# Coffee-serving robot arm for kiosks

**Who needs it**
- An operator of unattended coffee kiosks, which repairs its own machines.
- It needs a six-axis collaborative robot arm with a cup gripper, to carry paper cups between the coffee machine and the serving hatch.

**Targets**
- 500 arms a year, at a build cost under €6,000 with the gripper.
- One technician replaces a failed axis on site within an hour, with hand tools. Few kinds of spares.
- Payload 3 kg at the tool flange; 180°/s on every axis; 16 hours a day.
- Upright cups set down 450 to 600 mm from the base axis, through 270°, with their feet 0 to 250 mm above the counter.
- Return to a taught place within 0.2 mm.
- Paper cups with rims of 85 to 93 mm, up to 104 mm high, taken and left by a level move.

**Limits**
- At most 18 kg with the gripper.
- Foot and supply plug within a Ø180 mm circle.
- IP54; steam, milk and daily wiping; 5 to 40 °C. No lubricant may reach the cups.
- The public can reach the arm: ISO 10218-1, stop on contact, and hold both arm and cup if power fails.
- No leads hanging along the arm; a short loop at the gripper is allowed.

**Must fit**
- Counter: four M6 bolts and two Ø5 dowels, all on Ø110.
- Tool flange: ISO 9409-1-50-4-M6.
- Control box under the counter: 48 V DC at 600 W, 24 V for logic, and a separate 24 V line that the stop circuit opens.

**Maker**
- A builder of automation equipment, with hand assembly at benches.
- Any special tooling must pay for itself within three years.

# The design

## What a stretched arm asks of the shoulder

I choose links of 280 and 240 mm, with wrist offsets of 102, 102 and 100 mm. The flange's greatest distance from the shoulder axis is then 520 + √(102² + 100²) = 663 mm. There, 3 kg asks for 3 × 9.81 × 0.663 = 19.5 Nm. The links and gripper add about 39 Nm, an estimate until they are weighed. The shoulder must therefore hold some 58 Nm for as long as the arm stands still.

The hardest cup position is the highest. With the cup's foot at 250 mm, the wrist 1 axis is 301 mm above the shoulder, which leaves √(520² − 301²) = 424 mm outward. The level tool adds 272 mm to the cup's centre, so it reaches 703 mm from the base axis, sideways offset included.

## Two joints, used three times each

| Choice | Taken | Alternative, and why it loses |
|---|---|---|
| Elbow drive | Same large joint as the shoulder | Wrist joint: the payload alone asks for 3 × 9.81 × 0.383 = 11.3 Nm, against 7.8 rated |
| Base drive | Same large joint | Wrist joint: its seam holds 44 Nm of tilt, against at least 58. A third size needs another housing die and cap mould |
| Reducer | Strain wave, 100:1 | Planetary: 3 arcminutes of play is 0.7 mm at an 800 mm reach |
| Wrist | Three offset joints | All three axes through one point: their nested drives would be new kinds of spares |
| Seams | Spigot with radial screws | Outer bolt flange: its screw heads would stand outside the barrel |
| Links | Cast core in plastic shells | One painted casting: a scuffed surface means a new structural part |

The cost aim settles the second row. The base joint has little weight to hold about its own axis, but sharing the large joint saves tools and stock.

## Torque at each axis

The large motor gives 0.12 Nm/A. At 10 A, 100:1 and 70 % efficiency, that is 84 Nm rated; the 11.7 A current limit gives 98 Nm. The size 25 reducer is rated at 87 Nm, with 204 at peak. Holding 58 Nm takes 6.9 A. Motor speed of 3000 rpm gives 180°/s.

| Axis | Must hold | Rated / peak |
|---|---|---|
| J1 | Little about its axis; at least 58 Nm of tilt | 84 / 98 Nm |
| J2 | 58 Nm | 84 / 98 Nm |
| J3 | About 26 Nm | 84 / 98 Nm |
| J4 | About 7.0 Nm | 7.8 / 28 Nm |
| J5, J6 | No more than J4 | 7.8 / 28 Nm |

Every joint has a crossed roller output bearing and a spring-applied brake. The large brake holds 1 Nm × 100 = 100 Nm, and the small one 30 Nm.

## Seams that open with a driver

Each spigot slides into its socket, stands on the floor and is clocked by a dowel. Eighteen M2.5 countersunk screws close a large seam. At 225 N of friction each, they hold 18 × 225 × 0.041 = 166 Nm of torque. Tilting about the floor's edge gives three quarters of that, 125 Nm, against the next joint's 98.

Wrist seams have eight screws. The forearm's root has the wrist's diameter but bears about 81 Nm of bending from the elbow, so it has eighteen too. Silicone bands cover the screws at turning seams; the arm shells, with a silicone ring at each end of the forearm, cover the others.

## Keeping coffee out and grease in

At each turning seam, the socket's neck enters the housing's mouth by 1 mm. Behind this labyrinth, a greased lip rubs on the output flange's hard-anodised face. O-rings, a shaft seal and a V-ring close the gearbox. Foam gaskets seal the caps.

The cap's slanted joint is low opposite the branch, so the motor and encoder plugs stand above the housing's edge once the cap is off.

## Leads through the axes

A 12 mm way runs through every joint. The largest harness plug is 10.2 × 5.2 mm, or 11.4 mm across its corners, so a finished harness can be threaded and replaced. It is gripped only at its ends, with slack to twist between them. A low right-angle plug keeps the supply connection close to the base.

The drive boards take motor power from 48 V, but brakes and gate drivers from the stop-controlled 24 V. Opening that line closes the brakes whatever the firmware does.

## Taking a cup by its taper

Parallel jaws open the fingertips to about 100 mm, so the gripper can approach level. Each finger is relieved by 2.5 mm in its middle; a smaller cup rests on four edges.

A full cup of 0.4 kg weighs 4 N. Its wall slopes by 0.15, so without friction each finger needs 4 / 0.15 / 2 = 13 N. The bought gripper gives 30 N continuously and has its own brake.

## Materials and processes at 500 arms a year

| Pieces | Material and process | What that asks of the shape |
|---|---|---|
| Six housings | A356, gravity die cast over a sand core, milled, painted | Cored branch; machined bores |
| Base, elbow, two arm cores | A356, cast, with machined ends | Open rooms for cores |
| Caps, four arm shells | ABS, injection moulded | 2 to 2.5 mm walls; draft |
| Gripper cover | Copolyester, injection moulded | Side openings made by slides |
| Output flanges | 7075-T6, turned, drilled, hard anodised | Round section; flat seal track |
| Carriers, brake plates, encoder brackets, tool ring, adapter | 6061-T6, turned and milled | Round seats first, then holes |
| Cable tubes | 6061-T6, turned from tube | Plain ends |
| Motor shafts | 42CrMo4, turned, milled, hardened, ground | Relief beside the thread |
| Generator nuts | 11SMnPb30, turned from hexagon bar | Bar's flats kept |
| Fingers | 7075-T6, milled | One outline, 16 mm high |
| Base lid | 5052-H32, laser cut | Flat, 2 mm |
| Bands and rings; gaskets | Silicone cut from tube; foam die cut | Constant section; flat outline |
| Circuit boards | FR4, etched and populated | Flat outlines |

Reducers, frameless motors, bearings, brakes, encoders, seals, connectors and the gripper drive are bought. The large reducer's case is ordered with flutes for its bolts, since a wider bolt flange wouldn't enter the Ø92 barrel.

## Bench build and roadside repair

The stator is shrunk into its carrier. Shaft, brake plate and brake follow, and this unit enters the housing from the rear. The reducer enters from the front, then the seal and output flange. The output encoder ring, the reader and the drive board close the stack.

The arm is built upward from the base. Each seam is closed after its harness has been passed on; shells, caps and gripper come last.

For a repair, the technician removes caps and shells, unplugs the harness, peels off the band and takes out the radial screws. Once the arm beyond it has been taken off, the joint slides out whole. Its replacement needs calibration.

## Check against the brief

| Target | Verdict |
|---|---|
| 500 a year | Tools suit it; payback not costed, and to be worked out over three years' 1,500 arms before tools are ordered |
| Under €6,000 | Not costed, so parts and labour must be priced before release; two joint sizes, castings and bought drives serve it, but the safety scanner and safety controller add to it |
| Axis changed in an hour | To be tested; a large joint has 36 seam screws, and the arm beyond it must come off first |
| Few spares | Met for the joints: two sizes serve six axes; the harness lengths differ |
| 3 kg at flange | Met by the torque estimate; J4 has only 11 % in hand, so its load must be confirmed by weighing |
| 180°/s | Met by motor speed, for use with nobody in reach; moves must be planned within the supply |
| 16 hours a day | Holding torque is within rating; life, motor heat and drive-board heat to be tested, once the reducers' life has been worked out from a day's moves |
| Cup positions | Met: 703 mm at the top; at 450 mm the wrist is 174 mm from the shoulder, against a 140 mm minimum. J1 turns 350° |
| 0.2 mm | To be tested; one encoder step is 0.01 mm at full reach |
| Cups, level approach | Met: rims of about 84 to 93.5 mm, for 85 to 93; the open fingertips, 100 mm apart, pass the 89 mm wall of a cup 104 mm high |
| 18 kg | To be weighed; 15.9 kg budgeted |
| Ø180 foot | Met: about Ø155 with the plug |
| IP54, temperature, no grease on cups | To be tested, also with steam, milk and wiping; the gripper drive, its GX12 plug and the buttons have no IP rating yet, and the gripper's guides open toward the cup, so rated parts and dry or shielded guides must be specified first |
| ISO 10218-1, stop on contact | Not yet met; at 703 mm, 180°/s is 3.14 × 0.703 = 2.2 m/s, too fast to hit anyone. Before release, a safety scanner must be fitted and tested that slows the arm before anyone comes within reach, to a speed that force measurements have to set; cups then take longer. Stopping on contact is still to be tested |
| Hold on power loss | Met by brake ratings, 100 Nm against 58 at J2 and 30 against 7.0 at J4; the gripper's brake locks the fingers below the cup's wider rim; to be proved under load |
| No hanging leads | Met; one loop at the gripper |
| Counter and tool flange | Met: four Ø6.6 holes for M6 and two Ø5 dowel holes, all on Ø110; tool face with Ø63 boss, Ø31.5 recess and four M6 threads on Ø50 |
| 48 V, 600 W | Met only with planned moves: one large joint at peak torque and full speed takes 98 × 3.14 / 0.7 = 440 W before the motor's own losses, so two together would exceed the 600 W. Both 24 V lines: met, with a core each through all axes |

The payload is rated at the flange face. With 3 kg at the cup's centre, J4 would need 8.5 Nm for the load alone. Axis ranges have no hard stops and depend on software. The arm can't be released without a safety controller, separate from the motion software, that is proved to stop it on contact, and whenever an axis leaves its range or exceeds the speed allowed at that moment; this may change the drive board. The model still lacks the safety scanner, the safety controller and any change to the drive board that they bring, as well as the gripper's rated parts and dry or shielded guides, and rated buttons. The fluted reducer is a special order, which makes the large joint depend on its supplier.

design.py (build123d, millimetres) builds the pieces and their assembly, and ends with product, the parts list, where each made piece names the folder of its shop programs. Its other words: bodies: what moves as one, the first standing still; joins: how the copies of a body hold; joints: a tree, each at 0 in the pose drawn; loose: taken away before the rest moves; stops: copies that meet at the end of a range; couples: gears, screws, belts and cables; cables: drawn only; order: each copy with the way it comes from, and how far; show: about six seconds of the product at work; stands: false if it is held, hung or bolted down; mounted: what a wall, door or bench holds; part_of: the larger machine; carries: the load of its use; yearly: how many are made in a year; spec: the ratings, loads, sizes and flows of such a product; drives: what moves each axis; tools: tool points with their payload; unit: two parts of one bought reducer or screw. Part 1 of 3:

FILE: design.py
"""Six-axis collaborative arm of a coffee kiosk, with its cup gripper."""

import math
from dataclasses import dataclass, replace
from functools import cache

from build123d import *


# Axes
SHOULDER_HEIGHT, UPPER_ARM, FOREARM = 140, 280, 240
WRIST_SIDE, WRIST_DROP, FLANGE_REACH = 102, 102, 100
ARM_STEP = 22  # the upper arm steps out by this, and the forearm back
BASE_TURN, UPPER_ARM_RISE, FOREARM_FALL, TOOL_TURN, TOOL_ROLL = -12, 48.5, 39.5, 2, 45
RATIO, AXIS_SPEED, PAYLOAD = 100, 180, 3

# Fits and small sizes
SLIP, FLOAT, SNUG, TIGHT, BOND, RUN = 0.015, 0.005, 0.002, 0.006, 0.025, 0.1  # on the radius
SHRINK = 0.045  # on the radius; half of it is left round a stator that is 60 K warmer
LEAD_IN, EDGE = 0.5, 0.3
M3, M3_CLEAR = 3, 3.4
SET_SCREW, SET_SCREW_LENGTH, KEY_HOLE = 2, 3, 1.6
CLEARANCE = {2.5: 2.9, 3: M3_CLEAR, 4: 4.5, 6: 6.6}

# Seams: a spigot that slides into its socket (f7 in H8, greased) and stands on its floor, a dowel, and radial countersunk screws, so that a joint is changed with a driver.
# Each screw clamps with 1.5 kN and gives 225 N of friction: a large seam holds 166 N m of torque and 125 of tilt, against 98 at peak; a wrist's seam 58 and 44, against 28
NECK, SEAM_LAP, SEAM_RUN = 6, 1, 0.4  # at a turning seam the neck runs on into the housing's mouth, as a labyrinth
BAND, ARM_RING, BAND_GRIP = 4.6, 2.6, 0.3  # over the screws of a turning seam, and at the forearm's ends
SOCKET_DEPTH, SEAM_SCREW_AT, SEAM_SINK, SEAM_HOLE, SEAM_TAP = 11, 3.5, 0.1, 2.7, 6.5
SEAM_SCREW, SEAM_SCREW_LENGTH, SEAM_HEAD, SEAM_HEAD_RIM = 2.5, 8, 4.7, 0.4  # ISO 14581
SPIGOT_WALL, SPIGOT_PLAY, FLOOR_LEDGE = 6, 0.04, 2  # the play is on the radius
DOWEL, DOWEL_LENGTH, DOWEL_BOSS, DOWEL_ROOM = 3, 8, 4.5, 1

# Seals
CORD, CORD_GAP, CORD_GROOVE, REBATE = 1.5, 1.2, 2, 2.5  # O-rings, squeezed by a fifth
FACE_SEAL, FACE_SEAL_FREE, FACE_SEAL_SEAT, FACE_SEAL_ROOM, FACE_SEAL_LIP = 5.5, 7, 1, 0.7, 3.6  # in each housing's mouth; its lip follows up 1.5 mm of wear and tolerance
SEAL_R, SEAL = 15, 4  # on the motor shaft
V_RING, V_RING_FREE, V_RING_LIP, V_RING_GRIP = 4.5, 5.5, 2.9, 0.5

# Housings and caps
WALL, BRANCH_UNDER, BLEND = 4, 0.5, 10
CAP_WALL, CAP_EDGE, CAP_CROWN, CAP_DRAFT = 2, 8, 2, 1
BEAD, BEAD_HEIGHT = 1, 3
NOTCH, NOTCH_DEPTH, NOTCH_FLOOR = 6.4, 6, 2.5
CAP_WASHER_R, CAP_WASHER = 3, 0.5  # nylon; it seals the screw's hole
GASKET, GASKET_GAP = 1.6, 1  # free and fitted; closed-cell foam with an adhesive back, under the caps

# Drive stack. The cable way is 12 mm wide throughout, so that the harness's plugs pass, 11.4 across their corners
TUBE_BORE_R, TUBE_R, SHAFT_BORE_R, SHAFT_END_R, JOURNAL_R = 6, 7, 7.5, 9, 10
FLANGE_WEB, FLANGE_HUB, HUB_GROOVE_Z = 5, 7, 3.5
SPLINE_FLANGE, BULKHEAD, CARRIER_FLANGE, NOSE_GAP, CARRIER_LAND, CARRIER_LAND_GAP = 7, 4, 6, 1, 1.5, 0.2
OUTER_RING, CUP_ROOM, CUP_END_ROOM, FLUTE, GENERATOR_HUB_R, GENERATOR_CAM_R = 18.5, 2, 1, 6.5, 14, 22.5  # the large reducer's
PLATE, PLATE_PILOT, PLATE_WEB, WAVE_GAP, WAVE_FREE = 5.5, 2, 1.5, 1, 2.2
NUT, NUT_AF, NUT_CAP, NUT_PITCH, SHAFT_NOSE, SHAFT_THREAD, RELIEF, RELIEF_R = 7, 22, 1, 1, 5, 4, 1.5, 8.35  # M18 x 1
SHAFT_FLAT, COLLAR, AIR_GAP = 0.4, 0.4, 0.5
BRAKE_R, BRAKE_SCREW_R, BRAKE_HUB_WALL, BRAKE_HUB_PLAY, BRAKE_BORE, BRAKE_COVER, BRAKE_SLOT = 23, 20, 1.2, 0.05, 3.5, 1, 2
ENCODER_HUB, ENCODER_HUB_R, ENCODER_RING, ENCODER_GAP, MOTOR_TRACK_R, OUTPUT_TRACK_R, KEY_ANGLE = 3, 16.5, 3, 0.5, 18.5, 15, 150
RING_TRAVEL, TUBE_BEYOND = 0.4, 3  # both encoder rings slide, and are set to a gauge that lies on the pillars' tops
TUBE_JOURNAL_R, TUBE_INNER_RING_R, TUBE_BEARING_R, TUBE_BEARING = 7.5, 8.4, 10.5, 4  # ball bearing 6702
READER_R, READER_GAP, BRACKET, BRACKET_WEB, BRACKET_FLAT, BRACKET_R, BRACKET_HUB_R, BRACKET_BOSS = 19, 0.4, 4.5, 1.5, 19, 31, 11.5, 7
BOARD, BOARD_R = 1.6, 33
BRACKET_HUB, TRACK_Z = TUBE_BEARING - BOARD, ENCODER_HUB + ENCODER_GAP + ENCODER_RING
BOARD_NOTCH, BOARD_NOTCH_AT, BOARD_LEAD_R, PCB_HOLE = 11, 24.8, 3.5, 3.2
PILLAR_AF, PILLAR_STUD, PILLAR_TAP, PILLAR_R = 5.5, 5, 7, 27
PILLAR_ANGLES, PLATE_ANGLES = (60, 180, 300), (90, 210, 330)
HARNESS_ANGLE, MOTOR_ANGLE, ENCODER_ANGLE, BRAKE_ANGLE = 25, 150, 210, 90
HARNESS_R, MOTOR_R, ENCODER_PLUG_R, BRAKE_PLUG_R, BITE_R, LEAD_SLOT = 29.5, 29, 28, 28, 8, 6

# Leads. The harness is six single, fine-stranded torsion cores, two of 1.3 and four of 0.25 mm2; they lie loose, and are taped only where they are gripped
HARNESS, POWER_CORE, SIGNAL_CORE, MOTOR_LEAD, BRAKE_LEAD, FLAT_LEAD = 4.6, 1.8, 1.1, 1.7, 1.5, 1
CORES = [(POWER_CORE, "red", (-0.6, 0.9)), (POWER_CORE, "black", (-0.6, -0.9)), (SIGNAL_CORE, "brown", (0.8, 1.55)), (SIGNAL_CORE, "purple", (1.45, 0.55)),
         (SIGNAL_CORE, "white", (1.45, -0.55)), (SIGNAL_CORE, "blue", (0.8, -1.55))]  # and where each lies in the bundle
GROMMET_SQUEEZE, GROMMET_FLANGE, GROMMET_RIM, GROMMET_FLARE = 0.8, 0.6, 0.8, 1
GROMMET_BORE = HARNESS - GROMMET_SQUEEZE  # free
BUSH, BUSH_BORE_R = 3, 4.5
CLIP, CLIP_WIDTH, CLIP_AT, CLIP_PILLAR = 0.8, 6, 7, 12
WIDEST_BEND, STRAIGHT_RUN, ARCH = 30, 13, 9  # the harness runs straight out of a flange, and arches over a board
LOOP_R, LOOP_STEP, LOOP_CORNERS = 21, 60, 5  # the service loop under each output flange
BASE_LOOP_CORNERS, BASE_LOOP_FALL, INLET_LOOP_R, INLET_LOOP_ANGLES, INLET_LOOP_Z = 8, 2.5, 35, (-45, -105), (19, 34)  # the base's two longer ones
SOCKET_PINS, EARTH_PIN = (1, 1.5), (-2, -3.5)

# Plugs: length, width and height of each header with its plug in
ANGLED_PLUG, ANGLED_PINS, ANGLED_PEGS, ANGLED_PIN, PEG, PEG_PITCH, POWER_PITCH = (16, 10.2, 5.2), 19, 9, 1.9, 1, 11, 5  # XT30PW; pins and pegs from the leads' end
UPRIGHT_PLUG, MOTOR_PLUG, MOTOR_PITCH, UPRIGHT_PIN = (5.2, 10.2, 17), (5.4, 12, 17), 3.5, 1.8  # XT30UPB and MR30PB
SIGNAL_PLUG, SIGNAL_HEADER, SIGNAL_PITCH = (8, 9.8, 2), 5.2, 1.5  # Pico-Lock; the header's middle from the leads' end
BRAKE_PLUG, ENCODER_PLUG = (4.3, 5.8, 7.3), (4.3, 10.8, 7.3)  # JST GH

# Side-entry plugs on top of a drive board: where the leads go in, and which way
BRANCH_POWER, BRANCH_SIGNAL = ((15.5, 14.5), 180), ((18, 3), 270)
TUBE_POWER, TUBE_SIGNAL = ((0, -11.25), 270), ((9.5, -9.5), 315)


@dataclass(frozen=True)
class Size:
    """One size of joint. Z runs from the output face to the cap; the branch points along X."""

    name: str
    r: float  # barrel
    branch_z: float
    branch_x: float
    top: float  # crown of the cap
    rim_low: float
    rim_high: float
    cap_angles: tuple
    cap_r: float
    seam_screws: int
    bolts: int  # round the reducer, and in its output
    reducer: int
    reducer_r: float
    reducer_length: float
    pilot_r: float  # of the motor carrier, in the bulkhead
    output_r: float  # crossed roller bearing: bore, raceway, outside at the face seal, width
    race_r: float
    body_r: float
    race: float
    output_screw: float
    output_screw_r: float
    output_screw_length: float
    cup_r: float
    teeth: float
    setback: float  # of cup and wave generator, from the reducer's rear face
    dish: float  # in the wave generator; the carrier's nose stands in it, with the lip seal and the front bearing
    bearing: str
    bearing_r: float
    bearing_ring_r: float
    bearing_width: float
    web_r: float
    stator_r: float
    rotor_r: float
    stack: float
    end_turns: float
    sleeve: float
    brake: float
    brake_screw_length: float
    rated: float
    peak: float

    bore_r = property(lambda j: j.r - WALL)
    branch_r = property(lambda j: j.r - BRANCH_UNDER)
    neck_r = property(lambda j: j.branch_r - SHELL_SEAT - RUN)
    lap_r = property(lambda j: j.neck_r + SEAM_RUN)
    socket_r = property(lambda j: j.r - 5)
    spigot_r = property(lambda j: j.socket_r - SPIGOT_PLAY)
    throat_r = property(lambda j: j.socket_r - FLOOR_LEDGE)
    dowel_r = property(lambda j: j.socket_r - SPIGOT_WALL / 2)
    bolt_r = property(lambda j: j.bore_r - 3.5)
    flange_r = property(lambda j: j.bore_r - 0.5)
    mouth_r = property(lambda j: j.bore_r + FACE_SEAL_SEAT)
    rebate_r = property(lambda j: j.pilot_r - REBATE)
    groove_r = property(lambda j: j.output_r - CORD_GAP)
    hub_cord_r = property(lambda j: j.output_r - CORD)
    stator_seat_r = property(lambda j: j.stator_r - SHRINK)
    sleeve_r = property(lambda j: j.stator_r + j.sleeve)
    bite_r = property(lambda j: j.sleeve_r + BITE_R + 0.2)
    plate_bite_r = property(lambda j: j.stator_r + BITE_R + 0.5)
    lead_r = property(lambda j: j.stator_r - 2.7)
    hub_r = property(lambda j: j.bearing_r + 2)
    rotor_seat_r = property(lambda j: j.bearing_ring_r - COLLAR)
    carrier_z = property(lambda j: j.reducer_length + BULKHEAD)
    gear_z = property(lambda j: j.reducer_length - j.setback)
    shoulder_z = property(lambda j: j.gear_z - j.dish)
    nose_z = property(lambda j: j.shoulder_z + NOSE_GAP)
    land_z = property(lambda j: j.reducer_length + CARRIER_LAND_GAP)
    front_bearing_z = property(lambda j: j.nose_z + SEAL + 1)
    floor_z = property(lambda j: j.front_bearing_z + j.bearing_width)
    stack_z = property(lambda j: j.floor_z + 0.5 + j.end_turns)
    plate_z = property(lambda j: j.stack_z + j.stack + j.end_turns + 0.5 + PLATE_PILOT)
    brake_z = property(lambda j: j.plate_z + PLATE)
    rear_bearing_z = property(lambda j: j.brake_z - PLATE_WEB - WAVE_GAP - j.bearing_width)
    hub_z = property(lambda j: min(j.rear_bearing_z, j.plate_z - PLATE_PILOT) - LEAD_IN)
    generator_z = property(lambda j: j.shoulder_z - j.teeth)
    shaft_z = property(lambda j: j.generator_z - SHAFT_NOSE)
    relief_z = property(lambda j: j.shaft_z + SHAFT_THREAD)
    nut_z = property(lambda j: j.generator_z - NUT)
    encoder_z = property(lambda j: j.brake_z + j.brake + ENCODER_GAP)
    shaft_end_z = property(lambda j: j.encoder_z + ENCODER_HUB)
    track_z = property(lambda j: j.encoder_z + TRACK_Z)
    tube_end_z = property(lambda j: j.track_z + TUBE_BEYOND)
    reader_z = property(lambda j: j.track_z + READER_GAP)
    bracket_z = property(lambda j: j.reader_z + BOARD)
    board_z = property(lambda j: j.bracket_z + BRACKET)
    seat_z = property(lambda j: j.top - NOTCH_DEPTH)
    seam_angles = property(lambda j: [(k + 0.5) * 360 / j.seam_screws for k in range(j.seam_screws)])
    bolt_angles = property(lambda j: [(k + 0.5) * 360 / j.bolts for k in range(j.bolts)])

    @property
    def rim(j):
        """The slanted plane in which housing and cap meet."""
        rise = j.rim_high - j.rim_low
        return Plane((0, 0, j.rim_low + rise / 2), x_dir=(2 * j.r, 0, rise), z_dir=(-rise, 0, 2 * j.r))

    @property
    def branch(j):
        """The face of the branch's socket: Z points out of it, X to its dowel."""
        return Plane((j.branch_x, 0, j.branch_z), x_dir=(0, 0, 1), z_dir=(1, 0, 0))


# The large joint's torques are its motor's, 1.2 N m lasting and 1.4 at the drive's current limit, at 100:1 and 70 %; the small joint's are its reducer's
# The large reducer is a full-length high-torque cup set of size 25, 85 x 34, behind its crossed roller bearing; its case is ordered with flutes in place of an outer bolt flange
LARGE = Size("Large", r=46, branch_z=57, branch_x=63, top=121, rim_low=71, rim_high=105, cap_angles=(45, 135, 225, 315), cap_r=38.5,
             seam_screws=18, bolts=12, reducer=25, reducer_r=42.5, reducer_length=46, pilot_r=35.5, output_r=12, race_r=29, body_r=35, race=12,
             output_screw=4, output_screw_r=21, output_screw_length=12, cup_r=31, teeth=9, setback=1, dish=8,
             bearing="6804", bearing_r=16, bearing_ring_r=11.9, bearing_width=7, web_r=13.5,
             stator_r=34.5, rotor_r=22.5, stack=18, end_turns=3, sleeve=2, brake=14, brake_screw_length=20, rated=84, peak=98)
SMALL = Size("Small", r=37.5, branch_z=45, branch_x=58, top=99, rim_low=55, rim_high=85, cap_angles=(0, 120, 240), cap_r=30,
             seam_screws=8, bolts=6, reducer=14, reducer_r=33.5, reducer_length=28, pilot_r=26, output_r=10, race_r=22, body_r=27, race=10,
             output_screw=3, output_screw_r=16.5, output_screw_length=10, cup_r=18, teeth=6, setback=0, dish=0,
             bearing="6704", bearing_r=13.5, bearing_ring_r=11.2, bearing_width=4, web_r=12.3,
             stator_r=25, rotor_r=15, stack=12, end_turns=3, sleeve=2, brake=10, brake_screw_length=16, rated=7.8, peak=28)
# The forearm's root has a wrist's diameter but bears the elbow's torque: 81 N m at peak, or 185 N a screw against the 225 that friction holds
FOREARM_ROOT = replace(SMALL, seam_screws=LARGE.seam_screws)

# Base
BASE_R, SKIRT, BASE_DRAFT = 64, 25, 0.5
BASE_HEIGHT = SHOULDER_HEIGHT - LARGE.branch_z + SEAM_LAP
FLARE = [(59, 31), (53.5, 40), (49.5, 51), (47, 63)]  # radius, height
BASE_BOLT_R, BASE_BOLT, POCKET, POCKET_FLOOR, BASE_ANGLES = 55, 6, 11, 16, (0, 90, 180, 270)  # for the kiosk's M6 bolts, ISO 4762
BASE_ROOM_R, BASE_ROOM_HEIGHT, BASE_DOWEL, BASE_DOWEL_DEPTH, BASE_DOWEL_ANGLES = LARGE.bore_r, 36, 5, 8, (135, 315)
LID_R, LID, LID_RECESS, LID_CORD_R, LID_SCREW_R, LID_ANGLES = 50.5, 2, 4, 44, 47, range(30, 360, 60)
STANDOFF, STANDOFF_D, FILTER_R, FILTER_SCREW_R = 8, 4.2, 32, 27
FILTER_POWER, FILTER_SIGNAL = [(20, 7), (0, 0)], [((19, -12), 180), ((-6, -19), 0)]  # inlet and outlet
INLET_ANGLE, INLET_Z, INLET_POCKET, INLET_FLOOR = 65, 14.5, (36, 22), 61.5  # a shallow spot face that leaves the plug's nut free
INLET_FLANGE, INLET_SCREW_PITCH = (33, 19), 26  # the socket's two screws clock its key, so that the plug's tail rises along the base
EARTH_ANGLE, EARTH_R, EARTH_Z, EARTH_BOSS, EARTH_SCREW, EARTH_TAP = 155, 34, 30, 10, 4, 9
LUG, LUG_LENGTH, EARTH_WASHER, EARTH_LEAD = 0.8, 12, 0.5, 2

# Arms and elbow
ELBOW_DEPTH, ELBOW_REACH, ELBOW_WALL, BEND_START = 63, 61, 4.5, 9
SHELL_WALL, SHELL_SEAT, SHELL_SEAM, SHELL_DRAFT, SHELL_END, ARM_BEND = 2.5, 2, 0.025, 0.6, 0.15, 0.15
SHELL_LIP, TONGUE_HEIGHT, TONGUE_ROOM = 0.95, 1.5, 0.3  # the shells lap along both seams
HOOK, HOOK_FROM, HOOK_TO, HOOK_REACH, HOOK_NOSE, HOOK_BARB, HOOK_PLAY = 1.2, 0.5, 5.5, 8, 1.5, 0.45, 0.35  # four snap hooks, strained by under 2 %
CORE_WALL, CORE_HEAD, CORE_GAP = 4, 6, 2.5


@dataclass(frozen=True)
class Arm:
    """A waisted link between two sockets, along Z, that steps aside along X."""

    root: Size
    size: Size
    length: float
    waist: float
    ring: float  # between each end of its shells and the neck's shoulder

    shell_z = property(lambda arm: arm.ring + SHELL_END - NECK)
    seat_r = property(lambda arm: arm.size.branch_r - SHELL_SEAT)


UPPER = Arm(LARGE, LARGE, UPPER_ARM - 2 * LARGE.branch_x, 2, 0)
FORE = Arm(FOREARM_ROOT, SMALL, FOREARM - ELBOW_REACH - SMALL.branch_x, 4, ARM_RING + RUN)

# Tool ring; its face is ISO 9409-1-50-4-M6: boss 63 h8, recess 31.5 H7, pin hole 6 H7
TOOL_LENGTH = FLANGE_REACH - SMALL.branch_z + SEAM_LAP
RING_LENGTH, RING_CHAMFER, PORT_Z = 43, 2, 28
PORT_FLOOR, PORT_LENGTH, PORT_WIDTH, PORT_CORNER = 32, 19, 28, 2
BUTTON_ANGLES, BUTTON_THREAD, BUTTON_HEAD, BUTTON_LENGTH = (90, 270), 8, 10, 15
SIDE_HOLE_ANGLES, SIDE_HOLE_DEPTH = (45, 135, 225, 315), 5
PIN_HOLE, PIN_HOLE_ANGLE, PIN_HOLE_Z = 2, 280, 20  # beside the lit button
RING_ROOM_R, RING_ROOM, TOOL_BOARD_R, TOOL_PILLAR, TOOL_PILLAR_R, TOOL_PILLAR_ANGLES = 26.5, 41, 24, 5, 19, (135, 315)
TOOL_HEADER_R, TOOL_HEADER, TOOL_POWER, TOOL_SIGNAL = 15, 4.3, ((-11.5, 3.5), 0), ((-13, -7), 270)
ISO_BOSS_R, ISO_RECESS_R, ISO_RECESS, ISO_BOLT_R, ISO_BOLT, ISO_PIN, ISO_PIN_LENGTH = 31.5, 15.75, 6, 25, 6, 6, 12
ISO_ANGLES, ISO_TAP, ISO_PIN_HOLE = (45, 135, 225, 315), 10, 6.01
M12, M16, ROUND_FLANGE, ROUND_SEAT, ROUND_STUD, ROUND_NOSE = 12, 16, 1.5, 2, 10, 9  # round connectors with threads of pitch 1
TOOL_PLUG_NECK, TOOL_PLUG_GRIP, TOOL_PLUG_TAIL, TOOL_LEAD = (5.8, 17), (6.8, 25), (4, 34), 4.5  # a straight plug: radius and end of each step
BASE_NOSE, BASE_PLUG_Z, BASE_PLUG_TAIL, BASE_PLUG_RISE, BASE_LEAD = 6, 10.5, (9, 12), 55, 7.5  # a low right-angle plug: its tail's height, diameter, length and rise

# Gripper: Z runs out from the flange face, the jaws move along X
ADAPTER_R, ADAPTER_SKIRT, ADAPTER_RIM = 35, 12, 7
ADAPTER, ADAPTER_SEAT_R, ADAPTER_SINK, ADAPTER_SINK_DEPTH = 10, 33.5, 11, 6.5
ADAPTER_BORE_R = ISO_BOSS_R + 0.025
GRIPPER_WIDTH, GRIPPER_HEIGHT, GRIPPER_END, GRIPPER_CORNER = 44, 30, 110, 3
FOOT, FOOT_SIZE, FOOT_SCREW, FOOT_SCREWS = 4, (32, 52), 4, [(x, y) for x in (-11, 11) for y in (-21, 21)]
FOOT_PILOT_R, FOOT_PILOT, PINION_R, RACK, GUIDE, GUIDE_RIB = 8, 2, 5, 4, 8, 2
GRIPPER_MOTOR_R, GRIPPER_MOTOR = 9, 55
GRIPPER_PLUG_Z, GRIPPER_PLUG_FROM, GRIPPER_PLUG_TO = 24, 26, 60
COLLAR_R, COLLAR_END, STEP_END, STEP_R, NOSE_R, NOSE_BEVEL, COVER_WALL = 35.5, 23, 29, 30.5, 27.5, 7, 1.7
COVER_SLOT, COVER_SCREW, COVER_SCREW_Z, COVER_SCREW_SEAT, COVER_SINK, COVER_PLAY = (20, 16), 2.5, 87, 25.8, 5, 0.3
NOSE_EDGE = 2.6
COVER_PAD, COVER_RIB, COVER_TAP = 1.5, 1, 5.8
JAW_AT, JAW, JAW_LENGTH, JAW_SHOE, JAW_FOOT_AT, JAW_FOOT, JAW_HEAD = 13, 7, 16, 2, 6.5, 4.5, 4
# The fingers take cups of 79 to 89 mm at their upper edge (rims of 84 to 95); open, their tips stand 100 apart
JAW_SHUT, JAW_OPEN = -6, 14
SLIDER_FROM, SLIDER_TO = -JAW_OPEN - 1, 1 - JAW_SHUT  # the two sliders pass each other on guides side by side
FINGER, FINGER_HEIGHT, FINGER_R, FINGER_WALL, FINGER_CORNER = 7, 16, 44.5, 8.5, 3.5
FINGER_EDGE_ANGLE, FINGER_TIP_ANGLE, FINGER_BEAD = 35, 42, 2.5  # from its gripping edge each finger flares out to a bead
HOLLOW_ANGLE, HOLLOW = 31, 2.5  # each finger is relieved in its middle, so that a smaller cup rests on four edges
FINGER_HOLE_Z, FINGER_HOLE_PITCH, FINGER_MIDDLE_HOLE = 118, 9, 4
CUP_AT, CUP_TOP, CUP_HEIGHT, CUP_FOOT_R, CUP_RIM, CUP_WALL = 172, 15, 104, 30, 2, 0.5


def polar(r, angle, z=0):
    return Vector(r * math.cos(math.radians(angle)), r * math.sin(math.radians(angle)), z)


def around(r, angles, z=0):
    return [Location(polar(r, a, z), (0, 0, a)) for a in angles]


def radial(r, angle, z):
    """A place on a barrel: Z points outward, X along the barrel."""
    return Plane(polar(r, angle, z), x_dir=(0, 0, 1), z_dir=polar(1, angle)).location


def chamfered(points):
    """An outline of (r, z) corners; a third number chamfers that corner."""
    out = []
    for k, p in enumerate(points):
        if len(p) == 2:
            out.append(p)
            continue
        for q in (points[k - 1], points[(k + 1) % len(points)]):
            share = p[2] / math.dist(p[:2], q[:2])
            out.append((p[0] + (q[0] - p[0]) * share, p[1] + (q[1] - p[1]) * share))
    return out


def section(points, at=Plane.XY):
    """The half section of a round piece about the Z axis of a plane."""
    return Face(Wire.make_polygon([at.from_local_coords((r, 0, z)) for r, z in chamfered(points)]))


def turn(points, at=Plane.XY, mode=Mode.ADD):
    revolve(section(points, at), Axis(at.origin, at.z_dir), mode=mode)


def ring(inner, outer, z0, z1, edge=0):
    corners = [(inner, z0), (outer, z0), (outer, z1), (inner, z1)]
    return [(r, z, edge) if edge and r else (r, z) for r, z in corners]


def posts(places, d, height, mode=Mode.ADD):
    with Locations(*places):
        Cylinder(d / 2, height, align=(Align.CENTER, Align.CENTER, Align.MIN), mode=mode)


def holes(places, d, depth):
    """Holes that go down from each place."""
    with Locations(*places):
        Cylinder(d / 2, depth, align=(Align.CENTER, Align.CENTER, Align.MAX), mode=Mode.SUBTRACT)


def turned(points):
    with BuildPart() as piece:
        turn(points)
    return piece.part


FLIP = Rot(180, 0, 0)
ON_FLOOR = (Align.CENTER, Align.CENTER, Align.MIN)


# Seams

def socket_section(j):
    return [(0, 0), (j.socket_r + LEAD_IN, 0), (j.socket_r, -LEAD_IN), (j.socket_r, -SOCKET_DEPTH), (0, -SOCKET_DEPTH)]


def seam_places(j, r):
    return [radial(r, a, -SEAM_SCREW_AT) for a in j.seam_angles]


def dowel_place(j):
    return Pos(j.dowel_r, 0, -SOCKET_DEPTH)


def cut_socket(j, at):
    """Bore, neck, countersunk holes and dowel hole of a socket."""
    turn(socket_section(j), at, Mode.SUBTRACT)
    turn(ring(j.neck_r, j.r + 3, -NECK, 1), at, Mode.SUBTRACT)
    with Locations(*[at.location * place for place in seam_places(j, j.neck_r - SEAM_HEAD_RIM)]):
        CounterSinkHole(SEAM_HOLE / 2, SEAM_HEAD / 2 + SEAM_SINK, depth=WALL + 1, counter_sink_angle=90)
    holes([at.location * dowel_place(j)], DOWEL + 0.03, DOWEL_LENGTH / 2 + DOWEL_ROOM)


def cut_spigot(j, at):
    """Tapped holes and dowel hole of the spigot that sits in that socket."""
    holes([at.location * place for place in seam_places(j, j.spigot_r)], SEAM_SCREW, SEAM_TAP)
    holes([at.location * dowel_place(j) * FLIP], DOWEL - 0.02, DOWEL_LENGTH / 2)


def dowel_boss(j, at, length):
    return Solid.make_cylinder(DOWEL_BOSS, length, Plane(at.from_local_coords((j.dowel_r, 0, -length)), at.x_dir, at.z_dir))


def band_section(j, width=BAND):
    return ring(j.neck_r - BAND_GRIP, j.branch_r, 0, width)


def o_ring(bore_r):
    with BuildPart() as piece:
        Torus(bore_r + CORD / 2, CORD / 2)
    return piece.part


# Joint housings

@cache
def tee(j):
    """The outside of a housing, longer than it is at all three ends."""
    spare = 20
    with BuildPart() as body:
        with Locations(Location((0, 0, -spare), (0, 0, 180))):
            Cylinder(j.r, j.top + 2 * spare, align=ON_FLOOR)
        posts([j.branch.offset(-j.branch_x).location], 2 * j.branch_r, j.branch_x + spare)
        fillet([e for e in body.edges() if e.geom_type not in (GeomType.LINE, GeomType.CIRCLE)], BLEND)
    return body.part


@cache
def branch_room(j):
    """The cored room in the branch: open to the barrel behind the bulkhead, walled off from the reducer."""
    with BuildPart() as room:
        posts([j.branch.offset(-j.branch_x).location * Rot(0, 0, 180)], 2 * j.throat_r, j.branch_x)
        turn(ring(0, j.r, 0, j.carrier_z + 2), Plane.XY.rotated((0, 0, 180)), Mode.SUBTRACT)
        add(dowel_boss(j, j.branch, j.branch_x), mode=Mode.SUBTRACT)
    return room.part


def barrel_section(j):
    lap = SEAM_LAP + SEAM_RUN
    return [(0, 0), (j.lap_r + EDGE, 0), (j.lap_r, EDGE), (j.lap_r, lap), (j.mouth_r, lap, LEAD_IN), (j.mouth_r, FACE_SEAL), (j.reducer_r, FACE_SEAL, EDGE), (j.reducer_r, j.reducer_length),
            (j.pilot_r, j.reducer_length), (j.pilot_r, j.carrier_z, LEAD_IN), (j.bore_r, j.carrier_z), (j.bore_r, j.top), (0, j.top)]


@cache
def housing(j):
    with BuildPart() as piece:
        add(tee(j))
        split(bisect_by=Plane.XY, keep=Keep.TOP)
        split(bisect_by=j.rim, keep=Keep.BOTTOM)
        split(bisect_by=j.branch, keep=Keep.BOTTOM)
        add(branch_room(j), mode=Mode.SUBTRACT)
        turn(barrel_section(j), Plane.XY.rotated((0, 0, 180)), Mode.SUBTRACT)
        holes(around(j.bolt_r, j.bolt_angles, j.carrier_z), M3_CLEAR, BULKHEAD)
        cut_socket(j, j.branch)
    return piece.part


def dome(j, inset):
    """A cap's drafted wall, round edge and crown, so far inside its outer face."""
    lean, foot = math.tan(math.radians(CAP_DRAFT)), j.rim_low - 3
    r, shoulder = j.r - inset, j.top - CAP_CROWN - inset
    edge_r = r - (shoulder - j.rim_low) * lean
    crown_r = (edge_r ** 2 + CAP_CROWN ** 2) / (2 * CAP_CROWN)
    with BuildPart() as body:
        with BuildSketch(Plane.XZ) as outline:
            with BuildLine():
                Polyline((0, j.top - inset), (0, foot), (r + (j.rim_low - foot) * lean, foot), (edge_r, shoulder))
                RadiusArc((edge_r, shoulder), (0, j.top - inset), -crown_r)
            make_face()
            fillet(outline.vertices().sort_by_distance((edge_r, shoulder))[0], CAP_EDGE - inset)
        revolve(axis=Axis.Z)
    return body.part


def notches(j, grow, z):
    """Slots that open to the cap's edge, or the bosses round them, from height z upward."""
    length = 30
    with BuildPart() as body:
        with BuildSketch(Plane.XY.offset(z)):
            with Locations(*around(j.cap_r + length / 2, j.cap_angles)):
                SlotCenterToCenter(length, NOTCH + 2 * grow)
        extrude(amount=j.top - z + 1, taper=-CAP_DRAFT)
    return body.part


@cache
def cap_outside(j):
    rim, lean = j.rim.offset(GASKET_GAP), math.tan(math.radians(CAP_DRAFT))
    with BuildPart() as body:
        turn([(0, j.rim_low - 2), (j.r + BEAD, j.rim_low - 2), (j.r + BEAD - (j.top - j.rim_low) * lean, j.top), (0, j.top)])
        split(bisect_by=rim.offset(BEAD_HEIGHT), keep=Keep.BOTTOM)
        add(dome(j, 0))
        split(bisect_by=rim, keep=Keep.TOP)
        add(notches(j, 0, j.seat_z), mode=Mode.SUBTRACT)
    return body.part


@cache
def cap_room(j):
    with BuildPart() as room:
        add(dome(j, CAP_WALL))
        add(notches(j, CAP_WALL - 0.4, j.seat_z - NOTCH_FLOOR), mode=Mode.SUBTRACT)
        posts(around(j.cap_r, j.cap_angles, j.seat_z - NOTCH_FLOOR), M3_CLEAR, NOTCH_FLOOR)
    return room.part


@cache
def cap(j):
    with BuildPart() as piece:
        add(cap_outside(j))
        add(cap_room(j), mode=Mode.SUBTRACT)
    return piece.part


def gasket_ovals(j):
    """Half axes of the outer and inner edge of a cap's gasket, which covers the housing's rim."""
    stretch = 1 / j.rim.z_dir.Z
    return [(r * stretch, r) for r in (j.r, j.bore_r + EDGE)]


def gasket(outer, inner):
    with BuildPart() as piece:
        with BuildSketch():
            Ellipse(*outer)
            Ellipse(*inner, mode=Mode.SUBTRACT)
        extrude(amount=GASKET)
    return piece.part


# Made pieces of the drive stack

def output_flange_section(j):
    """Its rear face is hard anodised as the face seal's track; the O-ring on its hub shuts the grease in."""
    end, rim, hole, hub = SEAM_LAP - SOCKET_DEPTH, j.socket_r - SPIGOT_WALL, TUBE_R + BOND, j.output_r - SLIP
    return [(hole, -FLANGE_WEB, EDGE), (rim, -FLANGE_WEB), (rim, end, EDGE), (j.spigot_r, end, LEAD_IN), (j.spigot_r, 0, EDGE), (hub, 0),
            (hub, HUB_GROOVE_Z), (j.groove_r, HUB_GROOVE_Z), (j.groove_r, HUB_GROOVE_Z + CORD_GROOVE), (hub, HUB_GROOVE_Z + CORD_GROOVE),
            (hub, FLANGE_HUB, LEAD_IN), (hole, FLANGE_HUB, EDGE)]


@cache
def output_flange(j):
    with BuildPart() as piece:
        turn(output_flange_section(j))
        holes(around(j.output_screw_r, j.bolt_angles), CLEARANCE[j.output_screw], FLANGE_WEB)
        cut_spigot(j, Plane.XY.offset(SEAM_LAP))
    return piece.part


def cable_tube_section(j):
    return ring(TUBE_BORE_R, TUBE_R, -FLANGE_WEB, j.tube_end_z, EDGE)


def carrier_section(j):
    """The O-ring in the rebate of its nose presses on the circular spline, and shuts the grease in."""
    front, rear, floor = j.carrier_z + CARRIER_FLANGE, j.plate_z - CARRIER_FLANGE, j.reducer_length + CORD_GAP
    land = j.hub_r if j.dish else j.rebate_r - CARRIER_LAND
    return [(SEAL_R, j.nose_z, EDGE), (land, j.nose_z), (land, j.land_z), (j.rebate_r, j.land_z, 0.2), (j.rebate_r, floor),
            (j.pilot_r - SLIP, floor, LEAD_IN), (j.pilot_r - SLIP, j.carrier_z), (j.flange_r, j.carrier_z, LEAD_IN),
            (j.flange_r, front), (j.sleeve_r, front), (j.sleeve_r, rear), (j.flange_r, rear), (j.flange_r, j.plate_z, EDGE),
            (j.stator_seat_r, j.plate_z, EDGE), (j.stator_seat_r, j.stack_z), (j.stator_r - 1, j.stack_z), (j.stator_r - 1, j.floor_z),
            (j.bearing_r, j.floor_z, EDGE), (j.bearing_r, j.front_bearing_z), (j.web_r, j.front_bearing_z),
            (j.web_r, j.nose_z + SEAL), (SEAL_R, j.nose_z + SEAL)]


@cache
def motor_carrier(j):
    with BuildPart() as piece:
        turn(carrier_section(j))
        holes(around(j.bolt_r, j.bolt_angles, j.carrier_z + CARRIER_FLANGE), M3, CARRIER_FLANGE)
        holes(around(j.bolt_r, PLATE_ANGLES, j.plate_z), M3, CARRIER_FLANGE)
        holes(around(j.bite_r, [HARNESS_ANGLE], j.plate_z), 2 * BITE_R, CARRIER_FLANGE)
    return piece.part


def brake_plate_section(j):
    pilot, seat = j.plate_z - PLATE_PILOT, j.rear_bearing_z + j.bearing_width + WAVE_GAP
    return [(j.bearing_r + SLIP, j.hub_z, EDGE), (j.hub_r, j.hub_z, EDGE), (j.hub_r, pilot), (j.stator_seat_r - SLIP, pilot, EDGE),
            (j.stator_seat_r - SLIP, j.plate_z), (j.flange_r, j.plate_z, EDGE), (j.flange_r, j.brake_z, LEAD_IN),
            (j.web_r, j.brake_z, EDGE), (j.web_r, seat), (j.bearing_r + SLIP, seat)]


def brake_plate_taps(j):
    return around(PILLAR_R, PILLAR_ANGLES, j.brake_z) + around(j.cap_r, j.cap_angles, j.brake_z) + around(BRAKE_SCREW_R, PILLAR_ANGLES, j.brake_z)


@cache
def brake_plate(j):
    through = PLATE + PLATE_PILOT
    with BuildPart() as piece:
        turn(brake_plate_section(j))
        holes(brake_plate_taps(j), M3, through)
        holes(around(j.bolt_r, PLATE_ANGLES, j.brake_z), M3_CLEAR, through)
        holes(around(j.plate_bite_r, [HARNESS_ANGLE], j.brake_z), 2 * BITE_R, through)
        with BuildSketch(Plane.XY.offset(j.brake_z)):  # the motor's lead is laid in from the side, with its plug on
            with Locations(*around(j.lead_r + j.r / 2, [MOTOR_ANGLE])):
                SlotCenterToCenter(j.r, LEAD_SLOT)
        extrude(amount=-through, mode=Mode.SUBTRACT)
    return piece.part


def shaft_section(j):
    bore, seat, end, journal, relief = SHAFT_BORE_R, SHAFT_END_R + TIGHT, SHAFT_END_R - SLIP, JOURNAL_R + TIGHT, j.relief_z + RELIEF
    return [(bore, j.shaft_z), (SHAFT_END_R, j.shaft_z, SHAFT_END_R - RELIEF_R), (SHAFT_END_R, j.relief_z), (RELIEF_R, j.relief_z), (RELIEF_R, relief),
            (seat, relief), (seat, j.shoulder_z), (journal, j.shoulder_z, 0.2), (journal, j.floor_z),
            (j.bearing_ring_r, j.floor_z), (j.bearing_ring_r, j.stack_z), (j.rotor_seat_r - BOND, j.stack_z), (j.rotor_seat_r - BOND, j.rear_bearing_z, 0.2),
            (journal, j.rear_bearing_z), (journal, j.brake_z + 1, 0.2), (end, j.brake_z + 1), (end, j.shaft_end_z, EDGE), (bore, j.shaft_end_z)]


def shaft_flats(j):
    """From and to along the shaft: under the wave generator, and under the brake's hub and the encoder ring."""
    return [(j.shaft_z, j.shoulder_z - 0.5), (j.brake_z + 1.5, j.shaft_end_z)]


@cache
def motor_shaft(j):
    with BuildPart() as piece:
        turn(shaft_section(j))
        for z0, z1 in shaft_flats(j):
            with Locations((SHAFT_END_R - SHAFT_FLAT - BOND, 0, z0)):
                Box(2, 2 * SHAFT_END_R, z1 - z0, align=(Align.MIN, Align.CENTER, Align.MIN), mode=Mode.SUBTRACT)
    return piece.part


def nut_section():
    flat, corner, relief, thread_end = NUT_AF / 2, NUT_AF / 2 + 2, SHAFT_END_R + RUN, NUT_CAP + RELIEF
    return [(SHAFT_BORE_R, 0), (flat - EDGE, 0), (corner, 1.3), (corner, NUT - 1.3), (flat - EDGE, NUT), (SHAFT_END_R, NUT, 0.2),
            (SHAFT_END_R, thread_end), (relief, thread_end), (relief, NUT_CAP), (SHAFT_BORE_R, NUT_CAP)]


def make_generator_nut():
    """It clamps the wave generator on the shaft's shoulder with 2 kN, against the gear's pull of 100 N. The shaft's flat takes the torque,
    and the nut goes on with thread locker. Its cap is the V-ring's track."""
    with BuildPart() as piece:
        turn(nut_section())
        with BuildSketch():
            RegularPolygon(NUT_AF / 2, 6, major_radius=False)
        extrude(amount=NUT, mode=Mode.INTERSECT)
    return piece.part


def bracket_section():
    seat = TUBE_BEARING_R + FLOAT
    return [(seat, -BOARD, EDGE), (BRACKET_HUB_R, -BOARD, EDGE), (BRACKET_HUB_R, 0), (BRACKET_R, 0), (BRACKET_R, BRACKET), (seat, BRACKET)]


def make_encoder_bracket():
    """It stands on the pillars, holds the cable tube's rear bearing true to the reader, and carries the drive board. The bearing floats in a through bore."""
    with BuildPart() as piece:
        turn(bracket_section())
        turn(ring(0, BRACKET_HUB_R, BRACKET_HUB, BRACKET), mode=Mode.SUBTRACT)
        turn(ring(BRACKET_HUB_R, BRACKET_R, BRACKET_WEB, BRACKET), mode=Mode.SUBTRACT)
        posts(around(PILLAR_R, PILLAR_ANGLES), BRACKET_BOSS, BRACKET)
        with BuildSketch(Plane.XY.offset(-BOARD)):
            RegularPolygon(BRACKET_FLAT, len(PILLAR_ANGLES), major_radius=False, rotation=PILLAR_ANGLES[0])
        extrude(amount=BOARD + BRACKET, mode=Mode.INTERSECT)
        holes(around(PILLAR_R, PILLAR_ANGLES, BRACKET), M3_CLEAR, BRACKET)
    return piece.part


def port(spot, z=0):
    """The place of a side-entry plug: X runs from its leads' end into its header."""
    return Location((*spot[0], z), (0, 0, spot[1]))


def pin_holes(places, poles, pitch, d):
    with Locations(*places):
        with GridLocations(0, pitch, 1, poles):
            Circle(d / 2, mode=Mode.SUBTRACT)


def angled_plug_holes(*spots):
    pin_holes([port(spot) * Pos(ANGLED_PINS, 0) for spot in spots], 2, POWER_PITCH, ANGLED_PIN)
    pin_holes([port(spot) * Pos(ANGLED_PEGS, 0) for spot in spots], 2, PEG_PITCH, PEG)


def make_drive_board():
    with BuildPart() as piece:
        with BuildSketch():
            Circle(BOARD_R)
            Circle(TUBE_BORE_R, mode=Mode.SUBTRACT)
            with Locations(*around(BOARD_NOTCH_AT + BOARD_NOTCH / 2, SMALL.cap_angles)):
                Circle(BOARD_NOTCH / 2, mode=Mode.SUBTRACT)
            with Locations(*around(HARNESS_R, [HARNESS_ANGLE])):  # the next joint's harness is laid in from the side
                Circle(BOARD_LEAD_R, mode=Mode.SUBTRACT)
                Rectangle(2 * BOARD_LEAD_R, HARNESS, align=(Align.MIN, Align.CENTER), mode=Mode.SUBTRACT)
            with Locations(*around(PILLAR_R, PILLAR_ANGLES)):
                Circle(PCB_HOLE / 2, mode=Mode.SUBTRACT)
            angled_plug_holes(BRANCH_POWER, TUBE_POWER)
            pin_holes(around(MOTOR_R, [MOTOR_ANGLE]), 3, MOTOR_PITCH, UPRIGHT_PIN)
        extrude(amount=BOARD)
    return piece.part


# Bought units of the drive stack

def flatted_bore(z0, z1):
    with BuildSketch(Plane.XY.offset(z0)) as bore:
        Circle(SHAFT_END_R)
        with Locations((SHAFT_END_R - SHAFT_FLAT, 0)):
            Rectangle(2, 2 * SHAFT_END_R, align=(Align.MIN, Align.CENTER), mode=Mode.SUBTRACT)
    extrude(bore.sketch, amount=z1 - z0, mode=Mode.SUBTRACT)


def circular_spline(j):
    end, flange = j.reducer_length, j.reducer_length - SPLINE_FLANGE
    with BuildPart() as piece:
        turn([(j.body_r - 3, j.race), (j.body_r, j.race), (j.body_r, flange), (j.reducer_r - SLIP, flange), (j.reducer_r - SLIP, end, LEAD_IN),
              (j.cup_r + 0.5 + RUN, end), (j.cup_r + 0.5 + RUN, end - j.teeth), (j.body_r - 3, end - j.teeth - 1)])
        holes(around(j.bolt_r, j.bolt_angles, end), M3_CLEAR, SPLINE_FLANGE)
    return piece.part


def cut_flutes(j):
    """The bolts' ways along the large reducer, down to the flange of its circular spline."""
    with BuildSketch() as flutes:
        with Locations(*around(j.bolt_r + FLUTE / 2, j.bolt_angles)):
            SlotCenterToCenter(FLUTE, FLUTE)
    extrude(flutes.sketch, amount=j.reducer_length - SPLINE_FLANGE, mode=Mode.SUBTRACT)


def fluted_circular_spline(j):
    """The toothed ring, with the case that joins it to the output bearing."""
    end, teeth, outside, room, bore = j.reducer_length, j.gear_z - j.teeth, j.reducer_r - SLIP, j.cup_r + CUP_ROOM, j.cup_r + 0.5 + RUN
    with BuildPart() as piece:
        turn([(room, OUTER_RING), (outside, OUTER_RING), (outside, end, LEAD_IN), (bore, end), (bore, teeth), (room, teeth)])
        cut_flutes(j)
        holes(around(j.bolt_r, j.bolt_angles, end), M3_CLEAR, SPLINE_FLANGE)
    return piece.part


def race_groove(j, r):
    return [(r, j.race / 2 - 2), (r - 2, j.race / 2 + 0.5), (r, j.race / 2 + 3)]

def output_outer_ring(j):
    return turned([(j.race_r + RUN, 1), (j.body_r, 1, LEAD_IN), (j.body_r, j.race), (j.race_r + RUN, j.race), *race_groove(j, j.race_r + RUN)[::-1]])


def fluted_outer_ring(j):
    """The face seal stands on its shoulder."""
    bore, outside, room, floor = j.race_r + RUN, j.reducer_r - SLIP, j.cup_r + CUP_ROOM, j.race - CUP_END_ROOM
    with BuildPart() as piece:
        turn([(bore, 1), (j.body_r, 1, LEAD_IN), (j.body_r, FACE_SEAL), (outside, FACE_SEAL, EDGE), (outside, OUTER_RING), (room, OUTER_RING), (room, floor), (bore, floor),
              *race_groove(j, bore)[::-1]])
        cut_flutes(j)
    return piece.part


def output_inner_ring(j):
    with BuildPart() as piece:
        turn([(j.output_r, 0, LEAD_IN), (j.race_r, 0, EDGE), *race_groove(j, j.race_r), (j.race_r, j.race), (j.output_r, j.race)])
        holes([place * FLIP for place in around(j.output_screw_r, j.bolt_angles)], j.output_screw, j.race - 2)
    return piece.part


def flexspline(j):
    end, inside = j.gear_z, j.cup_r - 0.5
    return turned([(j.output_r, j.race), (j.cup_r, j.race), (j.cup_r, end - j.teeth), (j.cup_r + 0.5, end - j.teeth), (j.cup_r + 0.5, end), (inside, end),
                   (inside, j.race + 1), (j.output_r + 5, j.race + 1), (j.output_r + 5, j.race + 3), (j.output_r, j.race + 3)])


def wave_generator(j):
    end, front, outside = j.shoulder_z, j.gear_z - j.teeth, j.cup_r - 0.5 - RUN
    with BuildPart() as piece:
        turn([(0, front), (outside, front, LEAD_IN), (outside, j.gear_z, LEAD_IN), (0, j.gear_z)])
        if j.dish:
            turn([(0, j.generator_z), (GENERATOR_HUB_R, j.generator_z), (GENERATOR_CAM_R, front), (0, front)])
            turn(ring(0, j.hub_r + NOSE_GAP, end, j.gear_z), mode=Mode.SUBTRACT)
        flatted_bore(j.generator_z, end)
        turn([(0, end - 1), (SHAFT_END_R, end - 1), (SHAFT_END_R, end - EDGE), (SHAFT_END_R + EDGE, end), (0, end)], mode=Mode.SUBTRACT)
    return piece.part


def stator(j):
    z0, z1, bore, outside = j.stack_z, j.stack_z + j.stack, j.rotor_r + AIR_GAP, j.stator_r
    coil, low, high = j.stator_r - 1.5, z0 - j.end_turns, z1 + j.end_turns
    return turned([(bore, z0), (bore + 0.5, z0), (bore + 0.5, low, 1), (coil, low, 1), (coil, z0), (outside, z0, EDGE), (outside, z1), (coil, z1),
                   (coil, high, 1), (bore + 0.5, high, 1), (bore + 0.5, z1), (bore, z1)])


def rotor(j):
    return turned(ring(j.rotor_seat_r, j.rotor_r, j.stack_z, j.stack_z + j.stack, 0.15))


def bearing_inner_ring(j):
    return turned(ring(JOURNAL_R, j.bearing_ring_r, 0, j.bearing_width, 0.15))


def bearing_outer_ring(j):
    return turned(ring(j.bearing_ring_r + 0.25, j.bearing_r, 0, j.bearing_width, EDGE))


def wave_washer(j):
    """The room that its waves fill when fitted."""
    return turned(ring(j.web_r - LEAD_IN, j.bearing_r - EDGE, 0, WAVE_GAP))


def lip_seal():
    lip, outside = JOURNAL_R - 0.05, SEAL_R + 0.05
    return turned([(lip, 1), (lip + 1, 0.5), (lip + 1.2, SEAL - 1), (outside - 1, SEAL - 1), (outside - 1, 0), (outside, 0), (outside, SEAL, EDGE), (lip + 0.5, SEAL)])


def face_seal(j):
    """It sits in the housing's mouth, and its greased lip wipes the output flange's rear face. The lip is drawn bent back, as it sits."""
    bore, outside = j.body_r + FACE_SEAL_ROOM, j.mouth_r + 0.05
    tip, wall = bore + FACE_SEAL_LIP, 1.5
    return turned([(bore, FACE_SEAL), (outside, FACE_SEAL, EDGE), (outside, wall), (outside - wall, wall), (outside - wall, FACE_SEAL - wall), (bore + 1.2, FACE_SEAL - wall),
                   (bore + 1.2, 2.6), (tip + 0.3, 0.5), (tip - 0.3, -0.2), (bore, 2.2)])


def v_ring():
    """It grips the cable tube and wipes the generator nut, at z = 0, so that no grease runs down the hollow shaft. Its lip is drawn free."""
    bore, lip, back = TUBE_R - V_RING_GRIP, TUBE_R + V_RING_LIP, -V_RING
    tip = back + V_RING_FREE
    return turned([(bore, back), (lip - 1, back), (lip, back + 2.2), (bore + 1.5, back + 3), (lip, tip - 0.8), (lip - 0.5, tip), (bore, back + 3.4)])


def harness_grommet(hole_r):
    """It sits in a drive board, and grips the harness so that no twist reaches a plug. It is drawn free."""
    bore, waist, rim, top = GROMMET_BORE / 2, hole_r + 0.05, hole_r + GROMMET_RIM, BOARD + GROMMET_FLANGE
    return turned([(bore, -GROMMET_FLANGE), (rim, -GROMMET_FLANGE), (rim, 0), (waist, 0), (waist, BOARD), (rim, BOARD), (rim, top),
                   (bore + GROMMET_FLARE, top), (bore, GROMMET_FLANGE)])


def harness_bush():
    """It guards the cable tube's mouth, and leaves the harness free to turn and slide. Its flange stands on z = 0."""
    r = TUBE_BORE_R + BOND
    return turned([(BUSH_BORE_R, -BUSH, LEAD_IN), (r, -BUSH, LEAD_IN), (r, 0), (TUBE_R, 0), (TUBE_R, GROMMET_FLANGE), (BUSH_BORE_R, GROMMET_FLANGE, 1)])


CLIP_LOOP = Pos(CLIP_AT, 0, CLIP + HARNESS / 2)


def harness_clip():
    """A P-clip on z = 0, with the harness along Y."""
    with BuildPart() as piece:
        with Locations((-CLIP_WIDTH / 2, 0, 0)):
            Box(CLIP_WIDTH / 2 + CLIP_AT, CLIP_WIDTH, 2 * CLIP, align=(Align.MIN, Align.CENTER, Align.MIN))
        with Locations(CLIP_LOOP * Rot(90, 0, 0)):
            Cylinder(HARNESS / 2 + CLIP, CLIP_WIDTH)
            Cylinder(HARNESS / 2, CLIP_WIDTH, mode=Mode.SUBTRACT)
        holes([Pos(0, 0, 2 * CLIP)], M3_CLEAR, 2 * CLIP)
    return piece.part


def brake_magnet(j):
    """Coil body, armature and cover plate, with the friction disc's room between the last two."""
    top, bore, disc = j.brake_z + j.brake, SHAFT_END_R + BRAKE_BORE, BRAKE_SCREW_R - 2.3
    cover, armature = top - BRAKE_COVER, top - BRAKE_COVER - BRAKE_SLOT
    with BuildPart() as piece:
        turn([(bore, j.brake_z), (BRAKE_R, j.brake_z, EDGE), (BRAKE_R, top, EDGE), (bore, top), (bore, cover), (disc, cover), (disc, armature), (bore, armature)])
        holes(around(BRAKE_SCREW_R, PILLAR_ANGLES, top), M3_CLEAR, j.brake)
    return piece.part


def brake_hub(j):
    """A hexagon on the shaft's flat, between its shoulder and the encoder ring."""
    with BuildPart() as piece:
        with BuildSketch(Plane.XY.offset(j.brake_z + 1)):
            RegularPolygon(SHAFT_END_R + BRAKE_HUB_WALL, 6, major_radius=False)
        extrude(amount=j.encoder_z - RING_TRAVEL - j.brake_z - 1)
        flatted_bore(j.brake_z, j.encoder_z)
        turn(ring(0, SHAFT_END_R, j.brake_z, j.brake_z + 2), mode=Mode.SUBTRACT)
    return piece.part


def brake_disc(j):
    """It slides on the hub, so that the armature presses it on the cover plate and both its faces bear."""
    with BuildPart() as piece:
        with BuildSketch(Plane.XY.offset(j.brake_z + j.brake - BRAKE_COVER - BRAKE_SLOT + RUN)):
            Circle(BRAKE_SCREW_R - 2.8)
            RegularPolygon(SHAFT_END_R + BRAKE_HUB_WALL + BRAKE_HUB_PLAY, 6, major_radius=False, mode=Mode.SUBTRACT)
        extrude(amount=BRAKE_SLOT - 2 * RUN)
    return piece.part


def motor_ring_screw(r):
    return radial(r, 0, ENCODER_HUB / 2)


def output_ring_screw(r):
    return radial(r, KEY_ANGLE, TRACK_Z - ENCODER_RING / 2)


def motor_encoder_ring():
    """Its set screw bears on the shaft's flat; the hole in its rim lets the key through to the output ring's."""
    step, inside = ENCODER_HUB - 0.5, OUTPUT_TRACK_R + 0.5
    with BuildPart() as piece:
        turn([(SHAFT_END_R, 0, EDGE), (ENCODER_HUB_R, 0), (ENCODER_HUB_R, step), (MOTOR_TRACK_R, step), (MOTOR_TRACK_R, TRACK_Z), (inside, TRACK_Z),
              (inside, ENCODER_HUB), (SHAFT_END_R, ENCODER_HUB)])
        holes([motor_ring_screw(ENCODER_HUB_R)], SET_SCREW, ENCODER_HUB_R - SHAFT_END_R + 0.5)
        holes([output_ring_screw(MOTOR_TRACK_R)], KEY_HOLE, MOTOR_TRACK_R - inside + 0.3)
    return piece.part


def output_encoder_ring():
    """It slides on the cable tube, which runs through it, and its sleeve carries the rear bearing."""
    low, journal, bore, seat = TRACK_Z - ENCODER_RING, TUBE_JOURNAL_R + SNUG, TUBE_R + SLIP, TRACK_Z + READER_GAP
    with BuildPart() as piece:
        turn([(bore, low, EDGE), (OUTPUT_TRACK_R, low), (OUTPUT_TRACK_R, TRACK_Z), (TUBE_INNER_RING_R, TRACK_Z), (TUBE_INNER_RING_R, seat), (journal, seat),
              (journal, seat + TUBE_BEARING, 0.2), (bore, seat + TUBE_BEARING)])
        holes([output_ring_screw(OUTPUT_TRACK_R)], SET_SCREW, OUTPUT_TRACK_R - TUBE_R + 0.5)
    return piece.part


def tube_bearing_inner_ring():
    return turned(ring(TUBE_JOURNAL_R, TUBE_INNER_RING_R, 0, TUBE_BEARING, 0.1))


def tube_bearing_outer_ring():
    return turned(ring(TUBE_INNER_RING_R + 0.25, TUBE_BEARING_R, 0, TUBE_BEARING, 0.15))


def encoder_reader():
    return turned(ring(BRACKET_HUB_R + BOND, READER_R, 0, BOARD))


def pillar(length):
    """A hexagon pillar with an M3 stud below z = 0 and an M3 hole in its top."""
    with BuildPart() as piece:
        with BuildSketch():
            RegularPolygon(PILLAR_AF / 2, 6, major_radius=False, rotation=30)
        extrude(amount=length)
        posts([Pos(0, 0, -PILLAR_STUD)], M3, PILLAR_STUD)
        holes([Pos(0, 0, length)], M3, min(PILLAR_TAP, length - 0.5))
    return piece.part


def board_plug(deep, wide, high, along=Align.CENTER):
    """A board header with its keyed plug in."""
    with BuildPart() as piece:
        Box(deep, wide, high, align=(along, Align.CENTER, Align.MIN))
        chamfer(piece.edges().filter_by(Axis.Z).group_by(Axis.X)[0], LEAD_IN)
    return piece.part


def angled_plug():
    """Its two pins leave the back of the header and bend down into the board."""
    length, _, height = ANGLED_PLUG
    with BuildPart() as piece:
        add(board_plug(*ANGLED_PLUG, Align.MIN))
        with Locations(*[(length, side * POWER_PITCH / 2) for side in (1, -1)]):
            Box(ANGLED_PINS + 1 - length, 2, height / 2 + 1, align=(Align.MIN, Align.CENTER, Align.MIN))
    return piece.part


# Standard parts. Screws that clamp metal go in with medium thread locker; those of the caps and the gripper cover have a dry nylon patch

SCREW_HEADS = {2.5: 4.5, 3: 5.5, 4: 7, 6: 10}
CAP_SCREWS = {"Reducer bolt": (3, 16), "Plate screw": (3, 12), "Board screw": (3, 12), "Cap screw": (3, 8), "Filter screw": (3, 6), "Tool board screw": (3, 5),
              "Clip screw": (3, 6), "Flange bolt": (6, 12), "Gripper screw": (4, 12), "Cover screw": (2.5, 16), "Finger screw": (3, 12), "Earth screw": (EARTH_SCREW, 8)}
STAINLESS = ("Cap screw", "Cover screw", "Finger screw", "Earth screw")  # the others are of class 12.9


def key_socket(d, z):
    with BuildSketch(Plane.XY.offset(z)) as socket:
        RegularPolygon(d * 0.4, 6, major_radius=False)
    extrude(socket.sketch, amount=-d * 0.4, mode=Mode.SUBTRACT)


def cap_screw(d, length):
    head = SCREW_HEADS[d] / 2
    with BuildPart() as piece:
        turn([(0, -length), (d / 2, -length, EDGE), (d / 2, 0), (head, 0), (head, d, d / 10), (0, d)])
        key_socket(d, d)
    return piece.part


def button_screw(length):
    return turned([(0, -length), (M3 / 2, -length, EDGE), (M3 / 2, 0), (2.85, 0), (2.6, 0.7), (1.2, 1.65), (0, 1.65)])


def seam_screw():
    r, head = SEAM_SCREW / 2, SEAM_HEAD / 2
    with BuildPart() as piece:
        turn([(0, -SEAM_SCREW_LENGTH), (r, -SEAM_SCREW_LENGTH, EDGE), (r, r - head - SEAM_HEAD_RIM), (head, -SEAM_HEAD_RIM), (head, 0), (0, 0)])
        key_socket(SEAM_SCREW, 0)
    return piece.part


def set_screw():
    return turned([(0, -SET_SCREW_LENGTH), (SET_SCREW / 2, -SET_SCREW_LENGTH, 0.24), (SET_SCREW / 2, 0), (0, 0)])


def dowel(d, length):
    return turned(ring(0, d / 2, 0, length, EDGE))


def earth_lug():
    """A ring terminal on z = 0, with its crimp barrel along Y."""
    with BuildPart() as piece:
        with BuildSketch():
            Circle(EARTH_SCREW)
            Rectangle(EARTH_LEAD + 1, LUG_LENGTH, align=(Align.CENTER, Align.MIN))
            Circle(EARTH_SCREW / 2 + 0.15, mode=Mode.SUBTRACT)
        extrude(amount=LUG)
        turn(ring(0, EARTH_LEAD / 2 + LUG, 0, LUG_LENGTH / 2), Plane((0, LUG_LENGTH / 2, EARTH_LEAD / 2 + LUG + 0.1), z_dir=(0, 1, 0)))
    return piece.part


def round_socket(d, stud_r, nose=ROUND_NOSE):
    r, flange = d / 2, d / 2 + ROUND_FLANGE
    return [(0, -ROUND_STUD), (stud_r, -ROUND_STUD, LEAD_IN), (stud_r, 0), (flange, 0), (flange, ROUND_SEAT), (r, ROUND_SEAT), (r, nose, LEAD_IN), (0, nose)]
